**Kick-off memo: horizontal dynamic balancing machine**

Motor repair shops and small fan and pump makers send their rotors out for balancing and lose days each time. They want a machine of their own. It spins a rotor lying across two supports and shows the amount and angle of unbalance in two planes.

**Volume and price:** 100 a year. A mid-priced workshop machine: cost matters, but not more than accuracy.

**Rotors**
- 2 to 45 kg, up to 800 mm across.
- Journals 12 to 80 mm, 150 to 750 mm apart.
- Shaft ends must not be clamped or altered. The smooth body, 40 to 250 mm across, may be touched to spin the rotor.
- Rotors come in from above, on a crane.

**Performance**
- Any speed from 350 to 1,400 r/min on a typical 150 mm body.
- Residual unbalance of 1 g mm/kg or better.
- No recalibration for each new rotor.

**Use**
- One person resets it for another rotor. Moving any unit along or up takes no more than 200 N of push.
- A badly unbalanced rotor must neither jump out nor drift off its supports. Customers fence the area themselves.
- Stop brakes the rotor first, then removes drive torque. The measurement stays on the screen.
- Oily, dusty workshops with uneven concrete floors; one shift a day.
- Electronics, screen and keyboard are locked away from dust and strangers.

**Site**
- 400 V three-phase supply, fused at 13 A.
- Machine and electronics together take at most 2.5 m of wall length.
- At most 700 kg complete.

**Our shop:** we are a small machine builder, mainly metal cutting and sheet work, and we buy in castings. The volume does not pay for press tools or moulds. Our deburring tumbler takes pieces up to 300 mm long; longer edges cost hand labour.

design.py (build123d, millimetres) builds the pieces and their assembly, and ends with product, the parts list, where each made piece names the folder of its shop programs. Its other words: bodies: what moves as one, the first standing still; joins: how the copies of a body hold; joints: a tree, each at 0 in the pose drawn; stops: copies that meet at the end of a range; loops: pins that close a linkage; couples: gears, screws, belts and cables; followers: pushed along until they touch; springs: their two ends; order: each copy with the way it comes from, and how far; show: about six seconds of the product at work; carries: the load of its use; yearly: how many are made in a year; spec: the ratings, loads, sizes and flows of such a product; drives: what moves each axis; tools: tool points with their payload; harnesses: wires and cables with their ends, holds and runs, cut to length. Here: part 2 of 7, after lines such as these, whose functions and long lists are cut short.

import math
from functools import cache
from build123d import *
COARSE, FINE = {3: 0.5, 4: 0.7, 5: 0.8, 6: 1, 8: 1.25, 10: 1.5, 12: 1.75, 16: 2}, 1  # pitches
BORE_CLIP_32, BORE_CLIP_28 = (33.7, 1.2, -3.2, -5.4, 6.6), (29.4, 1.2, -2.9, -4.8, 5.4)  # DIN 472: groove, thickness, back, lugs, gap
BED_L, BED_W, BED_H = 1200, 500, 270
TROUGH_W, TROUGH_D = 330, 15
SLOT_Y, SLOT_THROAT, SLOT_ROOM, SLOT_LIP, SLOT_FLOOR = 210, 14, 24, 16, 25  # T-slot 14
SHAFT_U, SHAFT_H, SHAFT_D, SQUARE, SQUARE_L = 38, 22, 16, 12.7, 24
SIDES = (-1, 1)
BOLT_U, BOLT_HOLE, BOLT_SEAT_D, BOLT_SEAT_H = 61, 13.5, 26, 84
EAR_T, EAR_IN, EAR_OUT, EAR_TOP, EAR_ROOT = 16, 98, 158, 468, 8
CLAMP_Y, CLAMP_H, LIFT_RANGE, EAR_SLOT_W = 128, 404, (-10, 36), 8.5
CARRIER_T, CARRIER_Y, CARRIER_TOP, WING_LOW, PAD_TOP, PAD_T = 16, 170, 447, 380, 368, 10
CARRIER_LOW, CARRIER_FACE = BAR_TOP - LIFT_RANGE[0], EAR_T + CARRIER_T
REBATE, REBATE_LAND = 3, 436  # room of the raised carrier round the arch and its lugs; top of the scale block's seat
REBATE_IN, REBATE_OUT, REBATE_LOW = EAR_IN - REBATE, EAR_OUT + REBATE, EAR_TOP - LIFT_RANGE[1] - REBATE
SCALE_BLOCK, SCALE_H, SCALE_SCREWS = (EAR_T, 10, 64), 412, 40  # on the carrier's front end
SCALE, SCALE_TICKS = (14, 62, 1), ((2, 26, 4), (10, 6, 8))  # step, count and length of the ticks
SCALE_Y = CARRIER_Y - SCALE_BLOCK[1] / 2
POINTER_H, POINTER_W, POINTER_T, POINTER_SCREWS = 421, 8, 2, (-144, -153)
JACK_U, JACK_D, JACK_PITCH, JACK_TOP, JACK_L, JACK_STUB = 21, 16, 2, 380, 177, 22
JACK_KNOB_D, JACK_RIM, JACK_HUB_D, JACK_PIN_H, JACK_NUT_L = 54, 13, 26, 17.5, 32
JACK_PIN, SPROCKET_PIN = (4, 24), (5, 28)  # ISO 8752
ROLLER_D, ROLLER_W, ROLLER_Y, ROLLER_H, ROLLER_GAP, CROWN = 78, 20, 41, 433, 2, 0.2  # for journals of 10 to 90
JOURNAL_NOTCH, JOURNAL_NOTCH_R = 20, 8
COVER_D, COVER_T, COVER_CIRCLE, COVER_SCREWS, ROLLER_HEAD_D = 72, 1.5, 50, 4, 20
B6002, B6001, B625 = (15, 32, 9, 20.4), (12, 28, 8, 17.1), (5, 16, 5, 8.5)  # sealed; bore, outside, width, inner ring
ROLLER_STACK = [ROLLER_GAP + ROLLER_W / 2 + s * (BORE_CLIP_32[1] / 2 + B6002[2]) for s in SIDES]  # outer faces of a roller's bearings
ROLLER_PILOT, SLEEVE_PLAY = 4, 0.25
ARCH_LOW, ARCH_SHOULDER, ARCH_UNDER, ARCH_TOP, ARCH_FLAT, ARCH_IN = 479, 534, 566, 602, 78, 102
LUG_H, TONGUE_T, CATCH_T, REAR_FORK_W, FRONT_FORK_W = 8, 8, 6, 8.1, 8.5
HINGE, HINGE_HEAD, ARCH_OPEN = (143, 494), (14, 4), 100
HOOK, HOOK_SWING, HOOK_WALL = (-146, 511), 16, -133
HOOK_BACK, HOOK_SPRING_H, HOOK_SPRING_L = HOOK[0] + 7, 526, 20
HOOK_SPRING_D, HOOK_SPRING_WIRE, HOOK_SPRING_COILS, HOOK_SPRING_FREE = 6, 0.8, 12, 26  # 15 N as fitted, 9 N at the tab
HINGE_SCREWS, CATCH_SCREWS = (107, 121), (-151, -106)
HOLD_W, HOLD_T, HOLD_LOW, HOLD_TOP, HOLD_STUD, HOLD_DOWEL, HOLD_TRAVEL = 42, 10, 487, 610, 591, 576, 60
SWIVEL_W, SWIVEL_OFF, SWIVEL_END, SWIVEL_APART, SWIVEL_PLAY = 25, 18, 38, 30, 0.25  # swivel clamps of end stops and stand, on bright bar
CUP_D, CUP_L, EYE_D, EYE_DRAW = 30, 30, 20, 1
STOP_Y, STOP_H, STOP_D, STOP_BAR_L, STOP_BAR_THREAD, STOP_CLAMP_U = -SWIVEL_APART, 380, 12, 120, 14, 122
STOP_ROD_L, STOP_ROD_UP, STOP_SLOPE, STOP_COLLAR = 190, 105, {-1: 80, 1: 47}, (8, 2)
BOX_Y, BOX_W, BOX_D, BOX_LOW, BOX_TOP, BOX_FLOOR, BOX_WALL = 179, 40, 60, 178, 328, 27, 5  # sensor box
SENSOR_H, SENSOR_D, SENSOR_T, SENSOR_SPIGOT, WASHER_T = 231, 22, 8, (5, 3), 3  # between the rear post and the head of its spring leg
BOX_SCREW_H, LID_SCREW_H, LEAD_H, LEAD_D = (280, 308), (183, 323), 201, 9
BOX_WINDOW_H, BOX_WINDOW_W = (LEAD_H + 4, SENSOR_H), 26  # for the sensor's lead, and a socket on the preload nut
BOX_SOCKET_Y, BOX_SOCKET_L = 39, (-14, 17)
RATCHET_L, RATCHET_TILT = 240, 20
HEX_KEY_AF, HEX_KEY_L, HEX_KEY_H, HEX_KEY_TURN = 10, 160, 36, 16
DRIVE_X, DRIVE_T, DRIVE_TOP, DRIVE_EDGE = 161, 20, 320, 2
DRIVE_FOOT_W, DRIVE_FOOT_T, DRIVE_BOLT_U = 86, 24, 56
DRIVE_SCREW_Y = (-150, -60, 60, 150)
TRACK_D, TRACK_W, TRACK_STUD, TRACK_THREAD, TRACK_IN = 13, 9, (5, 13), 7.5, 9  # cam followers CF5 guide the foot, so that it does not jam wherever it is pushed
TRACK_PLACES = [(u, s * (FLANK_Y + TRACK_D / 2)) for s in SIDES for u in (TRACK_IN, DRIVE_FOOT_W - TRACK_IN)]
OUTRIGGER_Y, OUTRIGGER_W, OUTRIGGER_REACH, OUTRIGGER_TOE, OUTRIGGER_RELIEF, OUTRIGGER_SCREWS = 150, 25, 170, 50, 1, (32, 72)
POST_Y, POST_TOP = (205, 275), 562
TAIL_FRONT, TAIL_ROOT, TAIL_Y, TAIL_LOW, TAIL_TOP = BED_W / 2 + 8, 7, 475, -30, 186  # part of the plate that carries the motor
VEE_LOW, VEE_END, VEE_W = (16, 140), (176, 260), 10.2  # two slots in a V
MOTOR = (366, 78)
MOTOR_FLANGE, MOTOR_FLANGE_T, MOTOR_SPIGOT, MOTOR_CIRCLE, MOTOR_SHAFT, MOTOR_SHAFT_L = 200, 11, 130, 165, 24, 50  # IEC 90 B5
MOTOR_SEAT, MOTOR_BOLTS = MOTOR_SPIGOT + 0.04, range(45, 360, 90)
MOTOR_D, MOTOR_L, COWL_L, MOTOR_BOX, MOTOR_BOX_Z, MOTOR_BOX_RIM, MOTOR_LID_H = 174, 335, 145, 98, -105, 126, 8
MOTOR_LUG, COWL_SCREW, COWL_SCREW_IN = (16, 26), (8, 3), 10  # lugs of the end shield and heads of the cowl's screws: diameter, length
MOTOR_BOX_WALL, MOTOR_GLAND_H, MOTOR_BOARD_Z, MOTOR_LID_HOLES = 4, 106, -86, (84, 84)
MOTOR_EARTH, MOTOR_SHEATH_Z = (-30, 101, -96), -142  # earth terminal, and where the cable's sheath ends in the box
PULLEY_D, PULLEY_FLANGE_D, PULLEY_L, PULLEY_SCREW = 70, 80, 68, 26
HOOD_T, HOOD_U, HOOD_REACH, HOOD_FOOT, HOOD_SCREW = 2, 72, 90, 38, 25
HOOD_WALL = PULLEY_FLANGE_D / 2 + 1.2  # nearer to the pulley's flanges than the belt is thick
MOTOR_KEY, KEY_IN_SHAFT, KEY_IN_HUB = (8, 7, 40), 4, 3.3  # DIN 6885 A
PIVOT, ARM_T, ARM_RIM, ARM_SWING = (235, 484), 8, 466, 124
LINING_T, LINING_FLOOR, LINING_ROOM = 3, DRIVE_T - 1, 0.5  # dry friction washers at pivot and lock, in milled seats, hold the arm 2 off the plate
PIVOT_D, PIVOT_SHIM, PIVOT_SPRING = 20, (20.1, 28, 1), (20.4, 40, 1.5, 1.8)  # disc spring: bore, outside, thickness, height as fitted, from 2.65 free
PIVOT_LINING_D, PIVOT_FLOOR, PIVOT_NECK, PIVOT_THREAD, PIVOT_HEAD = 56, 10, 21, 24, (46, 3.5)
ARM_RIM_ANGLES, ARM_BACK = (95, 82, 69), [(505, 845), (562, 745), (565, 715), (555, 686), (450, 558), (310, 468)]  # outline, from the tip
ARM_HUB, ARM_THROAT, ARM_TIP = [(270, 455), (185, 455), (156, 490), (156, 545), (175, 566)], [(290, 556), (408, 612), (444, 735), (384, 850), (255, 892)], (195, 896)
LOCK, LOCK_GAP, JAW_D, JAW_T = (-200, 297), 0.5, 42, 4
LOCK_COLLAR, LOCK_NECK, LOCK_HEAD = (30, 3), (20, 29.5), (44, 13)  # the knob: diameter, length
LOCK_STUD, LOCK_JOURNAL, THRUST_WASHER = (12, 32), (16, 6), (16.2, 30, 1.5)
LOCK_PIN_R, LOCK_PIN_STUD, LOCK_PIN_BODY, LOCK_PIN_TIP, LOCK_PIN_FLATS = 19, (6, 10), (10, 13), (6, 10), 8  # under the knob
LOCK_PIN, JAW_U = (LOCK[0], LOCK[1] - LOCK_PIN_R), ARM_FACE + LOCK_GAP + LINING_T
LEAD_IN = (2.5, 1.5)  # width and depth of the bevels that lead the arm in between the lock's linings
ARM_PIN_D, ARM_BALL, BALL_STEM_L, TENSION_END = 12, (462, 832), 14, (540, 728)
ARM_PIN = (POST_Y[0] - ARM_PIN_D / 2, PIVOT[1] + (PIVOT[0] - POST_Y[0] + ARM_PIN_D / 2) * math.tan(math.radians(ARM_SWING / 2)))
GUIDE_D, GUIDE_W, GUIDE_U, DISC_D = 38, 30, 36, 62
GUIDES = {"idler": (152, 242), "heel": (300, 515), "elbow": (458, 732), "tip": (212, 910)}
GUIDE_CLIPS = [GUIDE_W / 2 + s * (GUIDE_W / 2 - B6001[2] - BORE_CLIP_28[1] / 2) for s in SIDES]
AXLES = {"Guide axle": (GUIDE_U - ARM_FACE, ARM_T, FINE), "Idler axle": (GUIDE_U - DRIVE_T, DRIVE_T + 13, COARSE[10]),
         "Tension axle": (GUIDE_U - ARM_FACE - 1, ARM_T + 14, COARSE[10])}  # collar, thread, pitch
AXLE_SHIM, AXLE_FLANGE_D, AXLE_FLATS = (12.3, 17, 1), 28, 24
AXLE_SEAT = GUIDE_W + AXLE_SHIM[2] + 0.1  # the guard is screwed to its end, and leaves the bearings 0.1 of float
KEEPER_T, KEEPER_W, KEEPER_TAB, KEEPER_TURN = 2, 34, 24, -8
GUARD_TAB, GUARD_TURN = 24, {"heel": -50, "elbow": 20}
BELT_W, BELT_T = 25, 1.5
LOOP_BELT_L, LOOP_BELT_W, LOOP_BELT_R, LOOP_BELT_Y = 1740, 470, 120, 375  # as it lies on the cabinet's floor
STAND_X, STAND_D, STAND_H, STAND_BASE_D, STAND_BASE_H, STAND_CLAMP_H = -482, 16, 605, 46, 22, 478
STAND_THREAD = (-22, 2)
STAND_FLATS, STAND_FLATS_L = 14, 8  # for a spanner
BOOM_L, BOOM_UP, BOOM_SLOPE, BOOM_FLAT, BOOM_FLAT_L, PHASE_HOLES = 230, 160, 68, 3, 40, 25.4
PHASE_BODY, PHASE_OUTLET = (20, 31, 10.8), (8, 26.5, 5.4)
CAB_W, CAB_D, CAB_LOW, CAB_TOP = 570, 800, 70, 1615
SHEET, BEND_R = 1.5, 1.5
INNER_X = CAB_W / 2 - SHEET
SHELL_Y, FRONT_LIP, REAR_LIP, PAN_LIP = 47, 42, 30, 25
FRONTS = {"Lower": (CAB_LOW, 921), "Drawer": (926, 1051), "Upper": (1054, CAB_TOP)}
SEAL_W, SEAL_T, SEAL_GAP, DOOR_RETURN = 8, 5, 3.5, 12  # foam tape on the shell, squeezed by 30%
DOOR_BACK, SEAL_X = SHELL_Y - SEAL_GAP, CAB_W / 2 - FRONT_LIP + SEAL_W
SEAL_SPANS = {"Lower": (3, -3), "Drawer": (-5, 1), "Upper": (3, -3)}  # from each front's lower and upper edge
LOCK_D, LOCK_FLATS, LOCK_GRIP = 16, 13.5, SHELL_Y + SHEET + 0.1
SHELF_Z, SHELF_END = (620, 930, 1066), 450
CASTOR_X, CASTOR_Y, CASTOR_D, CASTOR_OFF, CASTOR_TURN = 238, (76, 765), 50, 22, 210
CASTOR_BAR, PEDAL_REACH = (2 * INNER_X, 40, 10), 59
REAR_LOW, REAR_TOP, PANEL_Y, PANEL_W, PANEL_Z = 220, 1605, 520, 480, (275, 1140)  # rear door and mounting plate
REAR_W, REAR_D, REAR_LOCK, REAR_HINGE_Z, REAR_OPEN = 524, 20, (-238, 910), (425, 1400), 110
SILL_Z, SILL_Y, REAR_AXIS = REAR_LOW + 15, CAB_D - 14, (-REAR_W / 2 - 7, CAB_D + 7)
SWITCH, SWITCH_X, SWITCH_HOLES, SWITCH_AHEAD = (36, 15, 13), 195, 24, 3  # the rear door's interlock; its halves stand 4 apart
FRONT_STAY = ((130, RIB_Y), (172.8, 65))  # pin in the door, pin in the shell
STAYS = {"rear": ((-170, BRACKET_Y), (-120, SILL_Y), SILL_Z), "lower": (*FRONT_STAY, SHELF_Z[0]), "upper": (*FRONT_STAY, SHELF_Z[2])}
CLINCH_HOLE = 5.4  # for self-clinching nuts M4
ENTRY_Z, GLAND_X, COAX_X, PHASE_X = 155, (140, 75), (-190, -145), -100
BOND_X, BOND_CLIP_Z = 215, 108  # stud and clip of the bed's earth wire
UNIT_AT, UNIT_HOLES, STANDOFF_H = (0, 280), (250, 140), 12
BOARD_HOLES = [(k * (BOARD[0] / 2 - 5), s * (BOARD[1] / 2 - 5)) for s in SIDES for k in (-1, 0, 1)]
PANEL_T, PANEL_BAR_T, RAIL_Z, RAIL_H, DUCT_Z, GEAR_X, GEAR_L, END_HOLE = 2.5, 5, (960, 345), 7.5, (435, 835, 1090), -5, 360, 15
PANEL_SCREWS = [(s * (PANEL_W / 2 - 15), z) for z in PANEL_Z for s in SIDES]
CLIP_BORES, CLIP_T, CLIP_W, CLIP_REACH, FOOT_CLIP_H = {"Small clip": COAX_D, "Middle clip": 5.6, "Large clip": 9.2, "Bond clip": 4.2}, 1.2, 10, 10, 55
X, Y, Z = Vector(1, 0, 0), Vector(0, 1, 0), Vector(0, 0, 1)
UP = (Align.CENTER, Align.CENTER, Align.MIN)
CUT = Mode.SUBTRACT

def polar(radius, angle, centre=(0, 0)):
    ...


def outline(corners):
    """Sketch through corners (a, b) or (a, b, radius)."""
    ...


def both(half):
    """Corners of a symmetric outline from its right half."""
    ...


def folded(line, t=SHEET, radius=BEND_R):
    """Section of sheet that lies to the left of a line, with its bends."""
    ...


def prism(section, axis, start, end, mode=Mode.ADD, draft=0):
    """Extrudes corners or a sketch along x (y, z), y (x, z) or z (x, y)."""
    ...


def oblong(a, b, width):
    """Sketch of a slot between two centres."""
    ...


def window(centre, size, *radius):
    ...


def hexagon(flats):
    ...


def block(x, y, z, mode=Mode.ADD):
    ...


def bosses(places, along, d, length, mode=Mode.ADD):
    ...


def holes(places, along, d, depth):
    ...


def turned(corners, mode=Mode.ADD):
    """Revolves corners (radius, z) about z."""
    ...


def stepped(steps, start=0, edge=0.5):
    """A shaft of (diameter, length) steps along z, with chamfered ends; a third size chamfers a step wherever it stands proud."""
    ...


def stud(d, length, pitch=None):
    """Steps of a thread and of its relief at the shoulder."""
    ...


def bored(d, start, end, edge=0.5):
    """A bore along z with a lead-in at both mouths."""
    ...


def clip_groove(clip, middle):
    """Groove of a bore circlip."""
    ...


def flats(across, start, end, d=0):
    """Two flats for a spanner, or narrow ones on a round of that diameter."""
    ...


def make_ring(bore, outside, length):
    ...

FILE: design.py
@cache
def make_carrier():
    """Lies on the ears' outer faces, and its pad is guided between them. The jack screw bears in its lower notch; the upper one clears thin journals.
    Its wings are rebated where they rise past the arch, so that they clamp on the ears alone and the arch swings free."""
    with BuildPart() as carrier:
        guide, notch = EAR_IN - 0.05, JACK_D / 2 + 4
        prism(both([(notch, JACK_TOP, 5.5), (notch, CARRIER_LOW, 1), (guide, CARRIER_LOW, EAR_ROOT + 1), (guide, WING_LOW, 6), (CARRIER_Y, WING_LOW, 2),
                    (CARRIER_Y, CARRIER_TOP, 2), (JOURNAL_NOTCH, CARRIER_TOP, 2), (0, CARRIER_TOP - JOURNAL_NOTCH, JOURNAL_NOTCH_R)]), "x", EAR_T - PAD_T, CARRIER_FACE)
        block((0, EAR_T), (-CARRIER_Y, CARRIER_Y), (PAD_TOP, CARRIER_TOP), CUT)
        rebate = [(REBATE_IN, CARRIER_TOP), (REBATE_IN, REBATE_LOW, 5.5), (REBATE_OUT, REBATE_LOW, 5.5), (REBATE_OUT, REBATE_LAND, 1), (CARRIER_Y, REBATE_LAND), (CARRIER_Y, CARRIER_TOP)]
        for s in SIDES:
            prism([(s * y, *rest) for y, *rest in rebate], "x", EAR_T, EAR_T + REBATE, CUT)
        rollers = [(EAR_T, s * ROLLER_Y, ROLLER_H) for s in SIDES]
        holes(rollers, X, 10, CARRIER_T)
        holes(rollers, X, B6002[0], ROLLER_PILOT + 1)
        holes([(EAR_T, s * CLAMP_Y, CLAMP_H) for s in SIDES], X, 8.5, CARRIER_T)
        holes([(EAR_T, STOP_Y, STOP_H)], X, 8, CARRIER_T)
        holes([(EAR_T, *p) for p in window((0, SCALE_H), (2 * SCALE_Y, SCALE_SCREWS))], X, 4.5, CARRIER_T)  # the scale goes on the end that faces the operator
    return carrier.part


@cache
def make_jack_screw():
    with BuildPart() as screw:
        stepped([(11.95, JACK_STUB), (JACK_D, JACK_L - JACK_STUB - 5, 1.5), (12, 5)])
        holes([(0, -JACK_D, JACK_PIN_H)], Y, JACK_PIN[0], 2 * JACK_D)
    return screw.part


@cache
def make_jack_knob():
    with BuildPart() as knob:
        stepped([(JACK_KNOB_D, JACK_RIM, 2), (JACK_HUB_D, JACK_STUB - JACK_RIM, 1)])  # the rim is knurled
        bored(12, 0, JACK_STUB)
        holes([(0, -JACK_HUB_D, JACK_PIN_H)], Y, JACK_PIN[0], 2 * JACK_HUB_D)
    return knob.part


COVER_HOLES = [polar(COVER_CIRCLE / 2, (k + 0.5) * 360 / COVER_SCREWS) for k in range(COVER_SCREWS)]


@cache
def make_roller():
    """Crowned tread; a bearing 6002 is pressed in from each side against the circlip in the middle."""
    rim = ROLLER_D / 2
    with BuildPart() as roller:
        with BuildSketch(Plane.XZ):
            with BuildLine():
                Polyline((rim - CROWN, 1), (rim - CROWN - 1, 0), (0, 0), (0, ROLLER_W), (rim - CROWN - 1, ROLLER_W), (rim - CROWN, ROLLER_W - 1))
                ThreePointArc((rim - CROWN, ROLLER_W - 1), (rim, ROLLER_W / 2), (rim - CROWN, 1))
            make_face()
        revolve(axis=Axis.Z)
        holes([(*p, ROLLER_W) for p in COVER_HOLES], -Z, 3, 8)
        bored(B6002[1] - 0.01, 0, ROLLER_W)
        clip_groove(BORE_CLIP_32, ROLLER_W / 2)
    return roller.part


@cache
def make_roller_cover():
    """Turns with the roller, and runs close round the pin's head: it keeps oil and swarf from the bearings."""
    with BuildPart() as cover:
        Cylinder(COVER_D / 2, COVER_T, align=UP)
        Hole(ROLLER_HEAD_D / 2 + 0.5)
        holes(COVER_HOLES, Z, 3.4, COVER_T)
    return cover.part


@cache
def make_roller_pin():
    """z = 0 is the carrier's face; the head clamps both inner rings, the shim between them and the spacer."""
    with BuildPart() as pin:
        stepped([*stud(10, CARRIER_T - ROLLER_PILOT, FINE), (B6002[0] - 0.01, ROLLER_PILOT + ROLLER_STACK[1], 0.5), (ROLLER_HEAD_D, 5, 0.5)], -CARRIER_T, 0.7)
        flats(17, ROLLER_STACK[1] + 1, ROLLER_STACK[1] + 5)
    return pin.part


def make_roller_spacer():
    return make_ring(B6002[0] + SLEEVE_PLAY, ROLLER_HEAD_D, ROLLER_STACK[0])


REAR_FORK = [(EAR_OUT, HINGE[1] + 24), (ARCH_IN, HINGE[1] + 24)]  # floors of the arch's slits
FRONT_FORK = [(-ARCH_IN, HOOK[1] - 14), (HOOK_WALL, HOOK[1] - 14), (HOOK_WALL, ARCH_UNDER)]


@cache
def make_arch():
    """Safety frame, forked for the hinge lug at the rear and for the hook at the front; x = 0 is its middle."""
    half = EAR_T / 2
    with BuildPart() as arch:
        prism([(ARCH_IN, ARCH_LOW), (EAR_OUT, ARCH_LOW, EAR_OUT - HINGE[0]), (EAR_OUT, ARCH_SHOULDER, 6), (ARCH_FLAT, ARCH_TOP, 6), (-ARCH_FLAT, ARCH_TOP, 6),
               (-EAR_OUT, ARCH_SHOULDER, 6), (-EAR_OUT, EAR_TOP + LUG_H), (-ARCH_IN, EAR_TOP + LUG_H), (-ARCH_IN, ARCH_SHOULDER - 5, 8),
               (20 - ARCH_FLAT, ARCH_UNDER, 8), (ARCH_FLAT - 20, ARCH_UNDER, 8), (ARCH_IN, ARCH_SHOULDER - 5, 8)], "x", -half, half)
        prism([*REAR_FORK, (ARCH_IN, EAR_TOP), (EAR_OUT, EAR_TOP)], "x", -REAR_FORK_W / 2, REAR_FORK_W / 2, CUT)
        prism([*FRONT_FORK, (-EAR_OUT, ARCH_UNDER), (-EAR_OUT, EAR_TOP), (-ARCH_IN, EAR_TOP)], "x", -FRONT_FORK_W / 2, FRONT_FORK_W / 2, CUT)
        holes([(-half, *HINGE), (-half, 0, HOLD_STUD)], X, 8, EAR_T)
        holes([(-half, 0, HOLD_DOWEL)], X, 8, EAR_T)
        holes([(-half, *HOOK)], X, 5, EAR_T)
        holes([(0, HOOK_BACK, HOOK_SPRING_H)], Y, 7, HOOK_SPRING_L)
    return arch.part


def lug_base(screws, side):
    block((-EAR_T / 2, EAR_T / 2), (side * EAR_IN, side * EAR_OUT), (EAR_TOP, EAR_TOP + LUG_H))
    with Locations(*[(0, y, EAR_TOP + LUG_H) for y in screws]):
        CounterBoreHole(2.75, 5, 5.2)


@cache
def make_hinge_lug():
    """The open arch leans past centre on its rear edge."""
    y, h = HINGE
    with BuildPart() as lug:
        lug_base(HINGE_SCREWS, 1)
        prism([(y - 11, EAR_TOP), (y + 11, EAR_TOP), (y + 11, h + 11, 10), (y - 11, h + 11, 10)], "x", -TONGUE_T / 2, TONGUE_T / 2)
        holes([(-EAR_T / 2, y, h)], X, 8.1, EAR_T)
    return lug.part


@cache
def make_catch_lug():
    """Its nose has a lead-in for the hook"""
    y, h = HOOK
    with BuildPart() as lug:
        lug_base(CATCH_SCREWS, -1)
        prism([(y + 7, EAR_TOP), (y + 26, EAR_TOP), (y + 26, h - 16), (y + 8, h - 16), (y + 0.5, h - 24), (y + 0.5, h - 26), (y + 7, h - 26, 1.5)], "x", -CATCH_T / 2, CATCH_T / 2)
    return lug.part


@cache
def make_hook():
    """Latch about its pin: a thumb on the tab swings the tooth from under the catch. Its heel rests on the fork's floor, so that the tooth meets the lead-in."""
    heel = HOOK_WALL - HOOK[0]
    with BuildPart() as hook:
        prism([(-12, -32, 3), (2, -32), (6, -28), (6, -26.5), (-4, -26.5, 1.5), (3, -11, 2), (heel, -11), (heel, -6), (7, 0, 2),
               (7, 24, 2), (-17, 24, 2), (-17, 15, 2), (-7, 9, 3)], "x", -TONGUE_T / 2, TONGUE_T / 2)
        holes([(-TONGUE_T / 2, 0, 0)], X, 5.1, TONGUE_T)
    return hook.part


def make_hook_spring():
    return make_ring(HOOK_SPRING_D - 2 * HOOK_SPRING_WIRE, HOOK_SPRING_D, HOOK_SPRING_L)


@cache
def make_hold_down():
    """Laminate pad, set just clear of the journal, which it does not score."""
    with BuildPart() as pad:
        prism(both([(HOLD_W / 2, HOLD_LOW, HOLD_W / 3), (HOLD_W / 2, HOLD_TOP, 3)]), "x", EAR_T, EAR_T + HOLD_T)
        prism(oblong((0, HOLD_DOWEL - HOLD_TRAVEL + 0.1), (0, HOLD_STUD - 0.1), 8.2), "x", EAR_T, EAR_T + HOLD_T, CUT)
    return pad.part


@cache
def make_scale_block():
    with BuildPart() as holder:
        Box(*SCALE_BLOCK)
        holes([(EAR_T / 2, 0, s * SCALE_SCREWS / 2) for s in SIDES], -X, 4, EAR_T)
    return holder.part


@cache
def make_height_scale():
    """Moves with the carrier, and is read at the pointer's upper edge."""
    width, _, thick = SCALE
    with BuildPart() as strip:
        Box(*SCALE, align=UP)
        for step, count, length in SCALE_TICKS:
            with Locations((1 + (length - width) / 2, 0, thick)):
                with GridLocations(1, step, 1, count):
                    Box(length, 0.3, 0.6, mode=CUT)
    return strip.part


@cache
def make_pointer():
    """Screwed to the front ear's inner face, and folded round before the scale."""
    reach = CARRIER_Y + SCALE[2] + 2 * POINTER_T
    with BuildPart() as pointer:
        prism(folded([(-POINTER_T, POINTER_SCREWS[0] + POINTER_W / 2), (-POINTER_T, -reach), (EAR_T / 2, -reach)], POINTER_T, POINTER_T), "z", -POINTER_W / 2, POINTER_W / 2)
        holes([(0, y, 0) for y in POINTER_SCREWS], -X, 3.4, POINTER_T)
    return pointer.part


@cache
def make_stop_bar():
    with BuildPart() as bar:
        stepped([*stud(8, STOP_BAR_THREAD), (STOP_D, STOP_BAR_L)], -STOP_BAR_THREAD, 1)
        flats(10, STOP_BAR_L - 6, STOP_BAR_L)
    return bar.part


@cache
def make_swivel_block(bar=STOP_D):
    """Slides on a bar along x, and is set by a bolt in its end; the swivel turns about z."""
    half = SWIVEL_W / 2
    with BuildPart() as clamp:
        block((-half, half), (-half, SWIVEL_END), (-half, half))
        holes([(-half, SWIVEL_OFF, 0)], X, bar + SWIVEL_PLAY, SWIVEL_W)
        holes([(0, SWIVEL_END, 0)], -Y, 8, SWIVEL_END - SWIVEL_OFF)
        holes([(0, 0, -half)], Z, 8.4, SWIVEL_W)
    return clamp.part


@cache
def make_swivel_cup():
    """The eye inside draws the rod against this sleeve, and the sleeve against the block: one screw sets both reach and angle."""
    with BuildPart() as cup:
        stepped([(CUP_D, CUP_L)], SWIVEL_W / 2, 1)
        holes([(0, 0, SWIVEL_W / 2)], Z, EYE_D + SWIVEL_PLAY, CUP_L)
        holes([(-CUP_D / 2, 0, SWIVEL_APART + SWIVEL_PLAY / 2)], X, STOP_D + SWIVEL_PLAY, CUP_D)
    return cup.part


@cache
def make_swivel_eye():
    """It ends short of the block, so that its screw pulls on the rod"""
    low = SWIVEL_W / 2 + EYE_DRAW
    with BuildPart() as eye:
        stepped([(EYE_D, CUP_L - EYE_DRAW)], low, 1)
        holes([(-EYE_D / 2, 0, SWIVEL_APART - SWIVEL_PLAY / 2)], X, STOP_D + SWIVEL_PLAY, EYE_D)
        holes([(0, 0, low)], Z, 8, SWIVEL_APART - low)
    return eye.part


@cache
def make_stop_rod():
    """A bearing 625 sits on its tip with retaining compound, against the collar at z = 0, and rolls on the rotor's end."""
    with BuildPart() as rod:
        stepped([(STOP_D, STOP_ROD_L - STOP_COLLAR[1], 1), STOP_COLLAR, (B625[0] - 0.03, B625[2])], -STOP_ROD_L)
    return rod.part


@cache
def make_sensor_box():
    """Covers the preload screw and carries the socket; no measured force goes through it. y = 0 lies on the crossbar's end."""
    with BuildPart() as box:
        block((-BOX_W / 2, BOX_W / 2), (0, BOX_D), (BOX_LOW, BOX_TOP))
        prism(window((0, (BOX_LOW + BOX_TOP) / 2), (BOX_W - 2 * BOX_WALL, BOX_TOP - BOX_LOW - 4 * BOX_WALL), 6.5), "y", BOX_FLOOR, BOX_D, CUT)
        holes([(0, 0, h) for h in BOX_SCREW_H], Y, 6.6, BOX_FLOOR)
        prism(oblong(*[(0, h) for h in BOX_WINDOW_H], BOX_WINDOW_W), "y", 0, BOX_FLOOR, CUT)
        holes([(0, BOX_D, h) for h in LID_SCREW_H], -Y, 4, 10)
        holes([(0, BOX_SOCKET_Y, BOX_LOW)], Z, 12, 2 * BOX_WALL)  # socket M12 x 1
    return box.part


@cache
def make_sensor_lid():
    with BuildPart() as lid:
        block((-BOX_W / 2, BOX_W / 2), (0, 2), (BOX_LOW, BOX_TOP))
        holes([(0, 0, h) for h in LID_SCREW_H], Y, 4.5, 2)
    return lid.part


@cache
def make_sensor_socket():
    """BNC in an insulating body, which keeps the screen off the machine; its thread points to -z, and ends in the solder cups"""
    cup, mouth = BOX_SOCKET_L
    with BuildPart() as socket:
        stepped([(6, -cup - 2 * BOX_WALL), (12, 2 * BOX_WALL), (9.6, mouth)], cup)
        prism(hexagon(15), "z", 0, 3)
        holes([(0, 0, mouth)], -Z, 8.1, 8)
        bosses([(0, 0, mouth)], -Z, 5.1, 8)  # insert
        holes([(0, 0, mouth)], -Z, 1.2, 6)
    return socket.part


@cache
def make_force_sensor():
    """Its spigot, below z = 0, centres it on the post"""
    with BuildPart() as sensor:
        stepped([SENSOR_SPIGOT, (SENSOR_D, SENSOR_T)], -SENSOR_SPIGOT[1], 0.4)
    return sensor.part


def make_load_washer(stock=0):
    with BuildPart() as washer:
        stepped([(SENSOR_D, WASHER_T + 2 * stock)], -stock, 0.4 + stock)
    return washer.part


def make_ratchet_handle():
    with BuildPart() as handle:
        stepped([(42, 16)], edge=2)
        prism([(0, -17), (38, -14, 30), (60, -8, 30), (RATCHET_L, -11, 8), (RATCHET_L, 11, 8), (60, 8, 30), (38, 14, 30), (0, 17)], "z", 3, 13)
        Hole(11.05)
    return handle.part


def make_ratchet_wheel():
    with BuildPart() as wheel:
        stepped([(26, 1.9), (22, 16.2), (26, 1.9)], -2)
        Box(SQUARE + 0.1, SQUARE + 0.1, 50, mode=CUT)
    return wheel.part


def make_hex_key():
    with BuildPart() as key:
        with BuildLine(Plane.XZ) as path:
            FilletPolyline((0, 0), (0, HEX_KEY_H), (HEX_KEY_L, HEX_KEY_H), radius=14)
        sweep(outline(hexagon(HEX_KEY_AF)), path.wire())
    return key.part


# ================================================================ Belt drive
HOOD_HOLES = [(HOOD_WALL + HOOD_T + HOOD_SCREW, HOOD_SCREW), (-HOOD_SCREW, -HOOD_WALL - HOOD_T - HOOD_SCREW)]  # from the motor's axis
HOOD_SCREWS = [(MOTOR[0] + y, MOTOR[1] + h) for y, h in HOOD_HOLES]
LINING_SEATS = [(PIVOT, PIVOT_LINING_D + LINING_ROOM), (LOCK, JAW_D + LINING_ROOM), (LOCK_PIN, LOCK_PIN_BODY[0] + 2)]
DRIVE_BEVELS = [([(u, v), (u + way * DRIVE_EDGE, v), (u, v + DRIVE_EDGE)], *along) for u, way, v, *along in (
    (0, 1, -BED_W / 2, "z", DRIVE_FOOT_T, DRIVE_TOP), (DRIVE_T, -1, -BED_W / 2, "z", DRIVE_FOOT_T, DRIVE_TOP),
    (DRIVE_T, -1, DRIVE_FOOT_T, "y", -BED_W / 2, BED_W / 2))]  # the front edges, and the seam with the foot

def make_drive_plate(stock=0):
    """Upright plate with the arm's post, the idler's slots and the IEC 90 B5 seat."""
    with BuildPart() as plate:
        prism([(-BED_W / 2, DRIVE_FOOT_T - stock), (TAIL_FRONT, DRIVE_FOOT_T - stock, TAIL_ROOT), (TAIL_FRONT, TAIL_LOW, 6), (TAIL_Y, TAIL_LOW, 20), (TAIL_Y, TAIL_TOP, 20),
               (POST_Y[1], TAIL_TOP, 10), (POST_Y[1], POST_TOP, 40), (POST_Y[0], POST_TOP, 4), (POST_Y[0], DRIVE_TOP, 10), (-BED_W / 2, DRIVE_TOP, 3)], "x", 0, DRIVE_T)
        for s in SIDES:
            prism(oblong(*[(s * y, h) for y, h in (VEE_LOW, VEE_END)], VEE_W), "x", 0, DRIVE_T, CUT)
        if not stock:
            for bevel in DRIVE_BEVELS:
                prism(*bevel, CUT)
        holes([(0, *MOTOR)], X, MOTOR_SEAT, 4.5)
        holes([(0, *MOTOR)], X, 60, DRIVE_T)
        holes([(0, *polar(MOTOR_CIRCLE / 2, a, MOTOR)) for a in MOTOR_BOLTS], X, 10, DRIVE_T)
        holes([(0, *PIVOT)], X, 12, DRIVE_T)
        holes([(PIVOT_FLOOR, *PIVOT)], X, PIVOT_D, DRIVE_T)
        holes([(0, *LOCK)], X, LOCK_STUD[0], DRIVE_T)
        for centre, d in LINING_SEATS:
            holes([(LINING_FLOOR, *centre)], X, d, DRIVE_T)
        holes([(DRIVE_T, *p) for p in (LOCK_PIN, *HOOD_SCREWS)], -X, 6, 15)
        holes([(DRIVE_T / 2, y, DRIVE_FOOT_T) for y in DRIVE_SCREW_Y], Z, 8, 20)
        holes([(DRIVE_T / 2, POST_Y[0] + 15, POST_TOP)], -Z, 8, 20)  # for an eye bolt
    return plate.part


def make_drive_foot():
    with BuildPart() as foot:
        prism([(0, -BED_W / 2), (DRIVE_FOOT_W, -BED_W / 2, 4), (DRIVE_FOOT_W, BED_W / 2, 4), (0, BED_W / 2)], "z", 0, DRIVE_FOOT_T)
        holes(TRACK_PLACES, Z, TRACK_STUD[0], TRACK_STUD[1] + 4)
        holes([(u, OUTRIGGER_Y) for u in OUTRIGGER_SCREWS], Z, 8, 20)
        holes([(DRIVE_BOLT_U, s * SLOT_Y, 0) for s in SIDES], Z, BOLT_HOLE, DRIVE_FOOT_T)
        for d, depth in ((9, DRIVE_FOOT_T), (15, 9)):
            holes([(DRIVE_T / 2, y, 0) for y in DRIVE_SCREW_Y], Z, d, depth)
    return foot.part


def make_outrigger():
    """The motor brings the unit's centre of mass 10 beyond the foot. This bar reaches under it, and under the left pedestal, with its toe on the trough's floor"""
    across = (-OUTRIGGER_W / 2, OUTRIGGER_W / 2)
    with BuildPart() as bar:
        block((-OUTRIGGER_REACH, DRIVE_FOOT_W), across, (-TROUGH_D, 0))
        block((-OUTRIGGER_REACH, 0), across, (-OUTRIGGER_RELIEF, 0), CUT)
        block((OUTRIGGER_TOE - OUTRIGGER_REACH, DRIVE_FOOT_W), across, (-TROUGH_D, OUTRIGGER_RELIEF - TROUGH_D), CUT)
        for d, depth in ((9, TROUGH_D), (15, 10)):
            holes([(u, 0, -TROUGH_D) for u in OUTRIGGER_SCREWS], Z, d, depth)
    return bar.part


@cache
def make_track_stud():
    """Stud of a cam follower; its shoulder is z = 0"""
    head = -TRACK_W - 1
    with BuildPart() as pin:
        stepped([(10, 0.45), (8, TRACK_W + 0.1), (10, 0.45), TRACK_STUD], head, 0.2)
        prism(hexagon(3.1), "z", head, head + 3, CUT)
    return pin.part


def make_track_roller():
    return make_ring(8.1, TRACK_D, TRACK_W)


def make_arm():
    """Sickle, drawn raised. Its rim is an arc about the pivot, so that the knob clamps it at any belt tension."""
    back = [*[polar(ARM_RIM, a, PIVOT) for a in ARM_RIM_ANGLES], *ARM_BACK]
    with BuildPart() as arm:
        with BuildSketch(Plane.YZ):
            with BuildLine():
                for edge in (back, ARM_THROAT):
                    for k in range(0, len(edge) - 1, 2):
                        ThreePointArc(*edge[k:k + 3])
                Polyline(back[-1], *ARM_HUB, ARM_THROAT[0])
                Polyline(ARM_THROAT[-1], ARM_TIP, back[0])
            make_face()
        extrude(amount=ARM_T)
        holes([(0, *PIVOT)], X, PIVOT_D, ARM_T)
        holes([(0, *GUIDES["heel"]), (0, *GUIDES["tip"])], X, 10, ARM_T)
        prism(oblong(GUIDES["elbow"], TENSION_END, VEE_W), "x", 0, ARM_T, CUT)
        holes([(0, *ARM_PIN), (0, *ARM_BALL)], X, 8, ARM_T)
    return arm.part


def make_pivot_bolt():
    """Its neck is piloted in the post. It is screwed in to set the spring under its head, at z = 0, and locked by its nut"""
    with BuildPart() as bolt:
        stepped([*stud(12, PIVOT_THREAD), (PIVOT_D - 0.04, PIVOT_NECK, 0.5), (*PIVOT_HEAD, 0.5)], -PIVOT_THREAD - PIVOT_NECK, 1.2)
        flats(41, 0, PIVOT_HEAD[1])
    return bolt.part


def make_pivot_spring():
    """Presses the arm on the dry pivot lining with 2.6 kN, which holds 22 N m against the 14 of the arm's weight"""
    bore, outside, thick, height = PIVOT_SPRING
    with BuildPart() as spring:
        turned([(bore / 2, 0), (bore / 2 + 1, 0), (outside / 2, height - thick), (outside / 2, height), (outside / 2 - 1, height), (bore / 2, thick)])
    return spring.part


def make_pivot_lining():
    return make_ring(PIVOT_D + 0.2, PIVOT_LINING_D, LINING_T)


def lock_notch(width, depth):
    """Opens a rim for the lock pin"""
    prism(oblong((0, -LOCK_PIN_R), (0, -JAW_D), width), "z", 0, depth, CUT)


@cache
def make_lock_lining():
    """One on the plate, one on the jaw. 2 N m on the knob presses them with 720 N, and they hold the arm with 265 N m; the belt lifts it with 170 at the motor's peak torque"""
    bore, rim = LOCK_JOURNAL[0] / 2 + 0.5, JAW_D / 2
    with BuildPart() as lining:
        turned([(bore, 0), (rim, 0), (rim, LINING_T - LEAD_IN[1]), (rim - LEAD_IN[0], LINING_T), (bore, LINING_T)])
        lock_notch(LOCK_PIN_BODY[0] + 1, LINING_T)
    return lining.part


def make_lock_jaw():
    """Rides on the knob's journal. The lock pin keeps it from turning, so that the arm's pull cannot unscrew the knob."""
    with BuildPart() as jaw:
        Cylinder(JAW_D / 2, JAW_T, align=UP)
        Hole((LOCK_JOURNAL[0] + 0.3) / 2)
        lock_notch(LOCK_PIN_TIP[0] + 0.4, JAW_T)
    return jaw.part


def make_lock_pin():
    """Its tip keys the jaw, and its shoulder holds the free jaw open for the arm"""
    shoulder = LOCK_PIN_BODY[1]
    with BuildPart() as pin:
        stepped([*stud(*LOCK_PIN_STUD), LOCK_PIN_BODY, LOCK_PIN_TIP], -LOCK_PIN_STUD[1], 0.7)
        flats(LOCK_PIN_FLATS, shoulder - 5, shoulder)
    return pin.part


def make_pulley_hood():
    """Covers the motor pulley and its nips; its rear and lower walls shut the slack belt in between the flanges. It comes off by hand for a change of belt"""
    out, corner = HOOD_WALL + HOOD_T, HOOD_WALL - 2 * HOOD_T
    wall = folded([(0, HOOD_U), (HOOD_WALL, HOOD_U), (HOOD_WALL, DRIVE_T), (out + HOOD_FOOT, DRIVE_T)], HOOD_T, HOOD_T)
    with BuildPart() as hood:
        prism(wall, "y", -corner, HOOD_REACH)
        prism([(-v, *rest) for v, *rest in wall], "x", -HOOD_REACH, corner)
        prism([(-HOOD_REACH, -corner), (corner, -corner), (corner, HOOD_REACH), (-HOOD_REACH, HOOD_REACH, 30)], "z", HOOD_U, HOOD_U + HOOD_T)
        fillet([edge for edge in hood.edges().filter_by(Axis.Z) if max(edge.center().X, -edge.center().Y) > out + HOOD_SCREW], 6)
        holes(HOOD_HOLES, Z, 6.4, HOOD_U)
    return hood.part


def make_arm_pin():
    """The raised arm leans past centre with this pin on the post."""
    with BuildPart() as pin:
        stepped([*stud(8, ARM_T, FINE), (ARM_PIN_D, 27)], -ARM_T, 0.7)
        flats(10, 22, 27)
    return pin.part


def make_ball_stem():
    with BuildPart() as stem:
        stepped([*stud(8, ARM_T, FINE), (12, BALL_STEM_L), *stud(8, 12)[::-1]], -ARM_T, 0.8)
        flats(10, BALL_STEM_L - 6, BALL_STEM_L)
    return stem.part


def make_ball_knob():
    with BuildPart() as ball:
        with Locations((0, 0, 10)):
            Sphere(12.5)
        split(bisect_by=Plane.XY)
        holes([(0, 0, 0)], Z, 8, 14)
    return ball.part


def make_lock_knob():
    """Its collar presses the jaw on the lowered arm, through the thrust washer; z = 0 is the collar's face."""
    with BuildPart() as knob:
        stepped([*stud(*LOCK_STUD), (*LOCK_JOURNAL, 0.5), (*LOCK_COLLAR, 0.5), LOCK_NECK, (*LOCK_HEAD, 1.5)], -LOCK_STUD[1] - LOCK_JOURNAL[1], 1.2)  # the head is knurled
    return knob.part


@cache
def make_guide_pulley():
    """Crowned; a bearing 6001 is pressed in from each side against a circlip."""
    rim, low = GUIDE_D / 2, GUIDE_D / 2 - CROWN
    with BuildPart() as pulley:
        with BuildSketch(Plane.XZ):
            with BuildLine():
                Polyline((low, 1), (low - 1, 0), (0, 0), (0, GUIDE_W), (low - 1, GUIDE_W), (low, GUIDE_W - 1))
                ThreePointArc((low, GUIDE_W - 1), (rim, GUIDE_W / 2), (low, 1))
            make_face()
        revolve(axis=Axis.Z)
        bored(B6001[1] - 0.01, 0, GUIDE_W)
        for z in GUIDE_CLIPS:
            clip_groove(BORE_CLIP_28, z)
    return pulley.part


@cache
def make_guide_axle(kind="Guide axle"):
    """z = 0 is the inner bearing's face. A spanner draws its flange down with 20 N m, so that the belt does not rock it."""
    collar, length, pitch = AXLES[kind]
    _, shoulder, step = AXLE_SHIM
    with BuildPart() as axle:
        stepped([*stud(10, length, pitch), (AXLE_FLANGE_D, collar - step), (shoulder, step), (B6001[0] - 0.01, AXLE_SEAT, 0.5)], -collar - length, 0.7 * pitch)
        holes([(0, 0, AXLE_SEAT)], -Z, 6, 13)
        flats(AXLE_FLATS, -collar, 0)
    return axle.part


def make_idler_axle():
    return make_guide_axle("Idler axle")


def make_tension_axle():
    return make_guide_axle("Tension axle")


def make_inner_disc():
    return make_ring(10.2, DISC_D, 1)


def make_axle_shim():
    """Bears on the inner ring only"""
    return make_ring(*AXLE_SHIM)


def make_guide_sleeve():
    return make_ring(B6001[0] + SLEEVE_PLAY, 16, GUIDE_W - 2 * B6001[2])


def make_side_disc():
    """Keeps the belt on the idler."""
    return make_ring(6.6, DISC_D, KEEPER_T)


def make_belt_keeper():
    """Bent guard over the tip pulley, which holds the slack belt on it; it swings past the lock, under the knob's head."""
    reach = GUIDE_D / 2 + 11
    with BuildPart() as keeper:
        prism(folded([(reach, -KEEPER_TAB), (reach, KEEPER_T), (0, KEEPER_T)], KEEPER_T, KEEPER_T), "y", -KEEPER_W / 2, KEEPER_W / 2)
        prism(oblong((-reach / 2, 0), (0, 0), KEEPER_W), "z", 0, KEEPER_T)
        holes([(0, 0, 0)], Z, 6.6, KEEPER_T)
    return keeper.part


@cache
def make_pulley_guard():
    """Covers a pulley's side; its tab reaches across the belt, so that the slack belt stays on."""
    reach = DISC_D / 2 + 2 * KEEPER_T
    with BuildPart() as guard:
        Cylinder(DISC_D / 2 - KEEPER_T / 2, KEEPER_T, align=UP)
        prism(folded([(reach, -GUIDE_W - 1), (reach, KEEPER_T), (0, KEEPER_T)], KEEPER_T, KEEPER_T), "y", -GUARD_TAB / 2, GUARD_TAB / 2)
        holes([(0, 0, 0)], Z, 6.6, KEEPER_T)
    return guard.part


def make_motor_pulley():
    """Keyed hub 24; z = 0 is the motor flange's face."""
    rim, flange, hub = PULLEY_D / 2, PULLEY_FLANGE_D / 2, 22
    with BuildPart() as pulley:
        turned([(0, 4), (hub - 1, 4), (hub, 5), (hub, GUIDE_U - 3), (flange, GUIDE_U - 3), (flange, GUIDE_U - 1), (rim, GUIDE_U + 1), (rim, PULLEY_L - 3),
                (flange, PULLEY_L - 1), (flange, PULLEY_L + 1), (0, PULLEY_L + 1)])
        bored(MOTOR_SHAFT, 4, PULLEY_L + 1)
        block((-MOTOR_KEY[0] / 2, MOTOR_KEY[0] / 2), (0, MOTOR_SHAFT / 2 + KEY_IN_HUB), (0, PULLEY_L + 1), CUT)
        holes([(0, 0, PULLEY_SCREW)], Y, 6, hub)  # set screw on the key
    return pulley.part


KEY_ON_SHAFT = Plane((0, MOTOR_SHAFT / 2 - KEY_IN_SHAFT, MOTOR_SHAFT_L / 2), x_dir=Z, z_dir=Y).location


def make_motor_key():
    width, height, length = MOTOR_KEY
    with BuildPart() as key:
        with BuildSketch():
            SlotOverall(length, width)
        extrude(amount=height)
        chamfer(key.edges().group_by(Axis.Z)[0] + key.edges().group_by(Axis.Z)[-1], 0.3)
    return key.part


MOTOR_LID_SCREWS = [(x, MOTOR_BOX_RIM, z) for x, z in window((0, MOTOR_BOX_Z), MOTOR_LID_HOLES)]


def make_motor_housing():
    front, back, floor = -44, COWL_L - MOTOR_L, MOTOR_D / 2 + 2
    with BuildPart() as housing:
        with BuildSketch(Plane.XY.offset(back)):
            Circle(MOTOR_D * 0.44)
            with PolarLocations(MOTOR_D * 0.45, 36):
                Rectangle(MOTOR_D * 0.1, 3)
        extrude(amount=front - back)
        stepped([(MOTOR_D - 8, 20), (137, -front - MOTOR_FLANGE_T), (MOTOR_FLANGE, MOTOR_FLANGE_T), (MOTOR_SPIGOT, 3.5)], front - 20)
        bosses([(*polar(MOTOR_CIRCLE / 2, a), front) for a in MOTOR_BOLTS], -Z, *MOTOR_LUG)
        holes([polar(MOTOR_CIRCLE / 2, a) for a in MOTOR_BOLTS], -Z, 12, MOTOR_FLANGE_T)
        holes([(0, 0, back)], Z, MOTOR_SHAFT + 0.2, MOTOR_L)
        prism(window((0, MOTOR_BOX_Z), (MOTOR_BOX,) * 2, 6), "y", MOTOR_D * 0.35, MOTOR_BOX_RIM)  # terminal box
        prism(window((0, MOTOR_BOX_Z), (MOTOR_BOX - 2 * MOTOR_BOX_WALL,) * 2), "y", floor, MOTOR_BOX_RIM, CUT)
        bosses(MOTOR_LID_SCREWS, -Y, 11, MOTOR_BOX_RIM - floor)
        holes(MOTOR_LID_SCREWS, -Y, 4, 12)
        block((-25, 25), (floor, MOTOR_GLAND_H + 6), (MOTOR_BOARD_Z, MOTOR_BOARD_Z + 20))  # terminal board
        bosses([MOTOR_EARTH], -Y, 11, MOTOR_EARTH[1] - floor)
        holes([MOTOR_EARTH], -Y, 4, 10)
        holes([(0, MOTOR_GLAND_H, MOTOR_BOX_Z - MOTOR_BOX / 2)], Z, 20, MOTOR_BOX_WALL)
    return housing.part


def make_motor_lid():
    with BuildPart() as lid:
        prism(window((0, MOTOR_BOX_Z), (MOTOR_BOX + 4,) * 2, 8), "y", MOTOR_BOX_RIM, MOTOR_BOX_RIM + MOTOR_LID_H)
        fillet(lid.edges().group_by(Axis.Y)[-1], 2)
        prism(window((0, MOTOR_BOX_Z), (MOTOR_BOX - 2 * MOTOR_BOX_WALL,) * 2, 25), "y", MOTOR_BOX_RIM, MOTOR_BOX_RIM + MOTOR_LID_H - 3, CUT)
        holes(MOTOR_LID_SCREWS, Y, 4.5, MOTOR_LID_H)
    return lid.part


def make_motor_cowl():
    """Long cowl of an inverter motor."""
    with BuildPart() as cowl:
        r = MOTOR_D / 2
        turned([(0, -MOTOR_L), (r, -MOTOR_L, 10), (r, COWL_L - MOTOR_L), (r - 3, COWL_L - MOTOR_L), (r - 3, 3 - MOTOR_L, 7), (0, 3 - MOTOR_L)])
        with BuildSketch(Plane.XY.offset(-MOTOR_L)):
            for radius in range(66, 20, -11):
                Circle(radius)
                Circle(radius - 6, mode=CUT)
            with PolarLocations(0, 3):
                Rectangle(MOTOR_D, 7, mode=CUT)
        extrude(amount=3, mode=CUT)
        for a in MOTOR_BOLTS:
            bosses([(*polar(r - 1, a), COWL_L - MOTOR_L - COWL_SCREW_IN)], Vector(polar(1, a)), COWL_SCREW[0], COWL_SCREW[1] + 1)
    return cowl.part


def make_motor_shaft():
    key = KEY_ON_SHAFT * make_motor_key()
    with BuildPart() as shaft:
        stepped([(MOTOR_SHAFT, MOTOR_SHAFT_L + 240)], -240, 1)
        add(key, mode=CUT)
        holes([(0, 0, MOTOR_SHAFT_L)], -Z, 8, 19)
        with Locations((0, 0, -225)):
            with PolarLocations(35, 7):
                Box(54, 3, 26)  # fan
    return shaft.part


def make_belt():
    """Endless flat belt, hanging slack from the raised arm: arcs on the pulleys, free bows between them."""
    def loop(out):
        def wrap(centre, d, *angles):
            return [polar(d / 2 + out, a, centre) for a in angles], [polar(1, a + 90) for a in (angles[0], angles[-1])]

        def bow(point, heading):
            return [polar(out, heading - 90, point)], [polar(1, heading)] * 2

        stations = [wrap(MOTOR, PULLEY_D, 255, 325, 395), bow((315, 250), 122), bow((268, 410), 88), wrap(GUIDES["heel"], GUIDE_D, -46, -43, -40),
                    bow((432, 622), 52), wrap(GUIDES["elbow"], GUIDE_D, -8, 2, 12), bow((385, 878), 140), wrap(GUIDES["tip"], GUIDE_D, 90, 125, 158),
                    bow((98, 745), 253), bow((58, 480), 270), bow((86, 245), 287), bow((205, 108), 328)]
        with BuildSketch(mode=Mode.PRIVATE) as sketch:
            with BuildLine():
                for (points, ways), (following, next_ways) in zip(stations, stations[1:] + stations[:1]):
                    if len(points) > 1:
                        ThreePointArc(*points)
                    a, b = Vector(points[-1]), Vector(following[0])
                    reach = (b - a).length / 3
                    Bezier(a, a + Vector(ways[1]) * reach, b - Vector(next_ways[0]) * reach, b)
            make_face()
        return sketch.sketch

    with BuildPart() as belt:
        prism(loop(BELT_T), "x", 0, BELT_W)
        prism(loop(0), "x", 0, BELT_W, CUT)
    return belt.part


def make_loop_belt():
    """Takes the other belt's place round motor pulley, rotor and idler; that one stays on the raised arm, hung over the ball knob.
    It drives rotors to 300 across: from 230 on journals of 10, from 175 on 50 and from 135 on 90."""
    depth = LOOP_BELT_L / 2 + (4 - math.pi) * LOOP_BELT_R - LOOP_BELT_W
    with BuildPart() as belt:
        for out, mode in ((BELT_T, Mode.ADD), (0, CUT)):
            prism(window((0, 0), (LOOP_BELT_W + 2 * out, depth + 2 * out), LOOP_BELT_R + out), "z", 0, BELT_W, mode)
    return belt.part


# ================================================================ Phase sensor's stand
def make_stand_base():
    with BuildPart() as base:
        stepped([(STAND_BASE_D, STAND_BASE_H)], edge=2)
        Hole(6.25)
    return base.part


def make_stand_post():
    """Its M12 end draws the T-nut up, and its shoulder clamps the base on the way."""
    with BuildPart() as post:
        stepped([(12, STAND_BASE_H - STAND_THREAD[0]), (STAND_D, STAND_H - STAND_BASE_H)], STAND_THREAD[0], 1.2)
        flats(STAND_FLATS, STAND_H - STAND_FLATS_L, STAND_H)
    return post.part


def make_stand_clamp():
    return make_swivel_block(STAND_D)


def make_boom():
    """z = 0 is its upper end, where a flat takes the sensor."""
    with BuildPart() as boom:
        stepped([(STOP_D, BOOM_L)], -BOOM_L)
        block((-STOP_D, STOP_D), (BOOM_FLAT, STOP_D), (-BOOM_FLAT_L, 0), CUT)
        holes([(0, BOOM_FLAT, (s * PHASE_HOLES - BOOM_FLAT_L) / 2) for s in SIDES], -Y, 3, STOP_D)
    return boom.part


def make_phase_sensor():
    """It looks along x; its side lies on z = 0, and its lead leaves down the boom."""
    with BuildPart() as sensor:
        prism(window((4, 0), PHASE_BODY[:2], 0.8), "z", 0, PHASE_BODY[2])
        block((13.5, 14), (-9, 9), (1.4, 9.4), CUT)
        holes([(0, s * PHASE_HOLES / 2, 0) for s in SIDES], Z, 3.2, PHASE_BODY[2])
        bosses([PHASE_OUTLET], -Y, 8, PHASE_OUTLET[1] - PHASE_BODY[1] / 2)
    return sensor.part


# ================================================================ Cabinet
@cache
def make_side_panel():
    """z = 0 is at half height, so that one piece serves both sides."""
    x, half = CAB_W / 2, (CAB_TOP - CAB_LOW) / 2
    with BuildPart() as side:
        prism(folded([(x - FRONT_LIP, SHELL_Y), (x, SHELL_Y), (x, CAB_D), (x - REAR_LIP, CAB_D)]), "z", -half, half)
    return side.part


def deck(rear):
    """Sheet between the sides, its face on z = 0, with a lip turned down at front and rear."""
    bend = SHEET + BEND_R
    block((-INNER_X, INNER_X), (SHELL_Y + 2 * bend, rear - 2 * bend), (-SHEET, 0))
    for lip, line in ((FRONT_LIP, [(SHELL_Y + 20, 0), (SHELL_Y, 0), (SHELL_Y, -PAN_LIP)]), (REAR_LIP, [(rear, -PAN_LIP), (rear, 0), (rear - 20, 0)])):
        prism(folded(line), "x", lip - CAB_W / 2, CAB_W / 2 - lip)
    for s in SIDES:  # the corners reach up to the sides' lips, with a relief beside each bend
        for lip, y in ((FRONT_LIP, (SHELL_Y + bend, SHELL_Y + 20)), (REAR_LIP, (rear - 20, rear - bend))):
            block((s * (CAB_W / 2 - lip + SHEET), s * INNER_X), y, (-SHEET, 0))


def make_roof():
    with BuildPart() as roof:
        deck(CAB_D)
    return roof.part


def make_floor():
    with BuildPart() as floor:
        deck(CAB_D)
        holes([(s * CASTOR_X, y, 0) for s in SIDES for y in CASTOR_Y], -Z, 11, SHEET)
    return floor.part


@cache
def make_shelf():
    """One hole pattern takes the computer or the measuring board and its screen"""
    with BuildPart() as shelf:
        deck(SHELF_END)
        holes(window(UNIT_AT, UNIT_HOLES), -Z, CLINCH_HOLE, SHEET)
        holes([FRONT_STAY[1]], -Z, 6.2, SHEET)
        holes([Vector(UNIT_AT) + p for p in BOARD_HOLES], -Z, 3.4, SHEET)
    return shelf.part


@cache
def make_castor_bar():
    """Carries the floor on two castors"""
    with BuildPart() as bar:
        Box(*CASTOR_BAR, align=UP)
        holes([(s * CASTOR_X, 0, 0) for s in SIDES], Z, 10, CASTOR_BAR[2])
    return bar.part


def make_panel_bar():
    """Carries the mounting plate on z = 0; its ends are folded to lie on the side panels"""
    with BuildPart() as bar:
        prism(folded([(-INNER_X, 30), (-INNER_X, -PANEL_BAR_T), (INNER_X, -PANEL_BAR_T), (INNER_X, 30)], PANEL_BAR_T, PANEL_BAR_T), "y", -15, 15)
        holes([(x, 0, 0) for x, _ in PANEL_SCREWS[:2]], -Z, 5, PANEL_BAR_T)
    return bar.part


def make_gland_plate():
    """Sill under the rear door, where mains, motor and sensor cables enter"""
    with BuildPart() as plate:
        prism(folded([(CAB_D, CAB_LOW + PAN_LIP), (CAB_D, SILL_Z), (CAB_D - PAN_LIP, SILL_Z)]), "x", REAR_LIP - CAB_W / 2, CAB_W / 2 - REAR_LIP)
        holes([(x, CAB_D, ENTRY_Z) for x in GLAND_X], -Y, 20.3, SHEET)
        holes([(x, CAB_D, ENTRY_Z) for x in COAX_X], -Y, 12.3, SHEET)
        holes([(PHASE_X, CAB_D, ENTRY_Z)], -Y, 16.3, SHEET)
        holes([(BOND_X - CLIP_REACH, CAB_D, BOND_CLIP_Z)], -Y, 4.5, SHEET)
        holes([(*STAYS["rear"][1], SILL_Z)], -Z, 6.2, SHEET)
        holes([(SWITCH_X + s * SWITCH_HOLES / 2, SILL_Y, SILL_Z) for s in SIDES], -Z, 4.5, SHEET)
    return plate.part


def pan(width, low, top, side_depth, end_depth, returned=0):
    """Door skin on y = 0, with four edges folded back; the upper and lower one may turn in again, to bear on the seal."""
    x, bend = width / 2, SHEET + BEND_R + 0.5
    section = [(end_depth, top - returned), (end_depth, top), (0, top), (0, low), (end_depth, low), (end_depth, low + returned)]
    prism(folded([(-x, side_depth), (-x, 0), (x, 0), (x, side_depth)]), "z", low + bend, top - bend)
    prism(folded(section if returned else section[1:-1]), "x", bend - x, x - bend)


def make_seal(half, low, top):
    """Frame of foam tape on y = 0"""
    middle = (0, (low + top) / 2)
    with BuildPart() as seal:
        prism(window(middle, (2 * half, top - low)), "y", -SEAL_T, 0)
        prism(window(middle, (2 * (half - SEAL_W), top - low - 2 * SEAL_W)), "y", -SEAL_T, 0, CUT)
    return seal.part


def make_front_seal(front):
    return make_seal(SEAL_X, *[edge + shift for edge, shift in zip(FRONTS[front], SEAL_SPANS[front])])


def make_rear_seal():
    return make_seal(REAR_W / 2 + 1, REAR_LOW - 1, REAR_TOP + 1)


def lock_hole(centre):
    """Round with two flats, for a cam lock 16."""
    with BuildSketch(mode=Mode.PRIVATE) as hole:
        with Locations(centre):
            Circle(LOCK_D / 2 + 0.1)
            Rectangle(2 * LOCK_D, LOCK_FLATS + 0.2, mode=Mode.INTERSECT)
    prism(hole.sketch, "y", 0, SHEET, CUT)
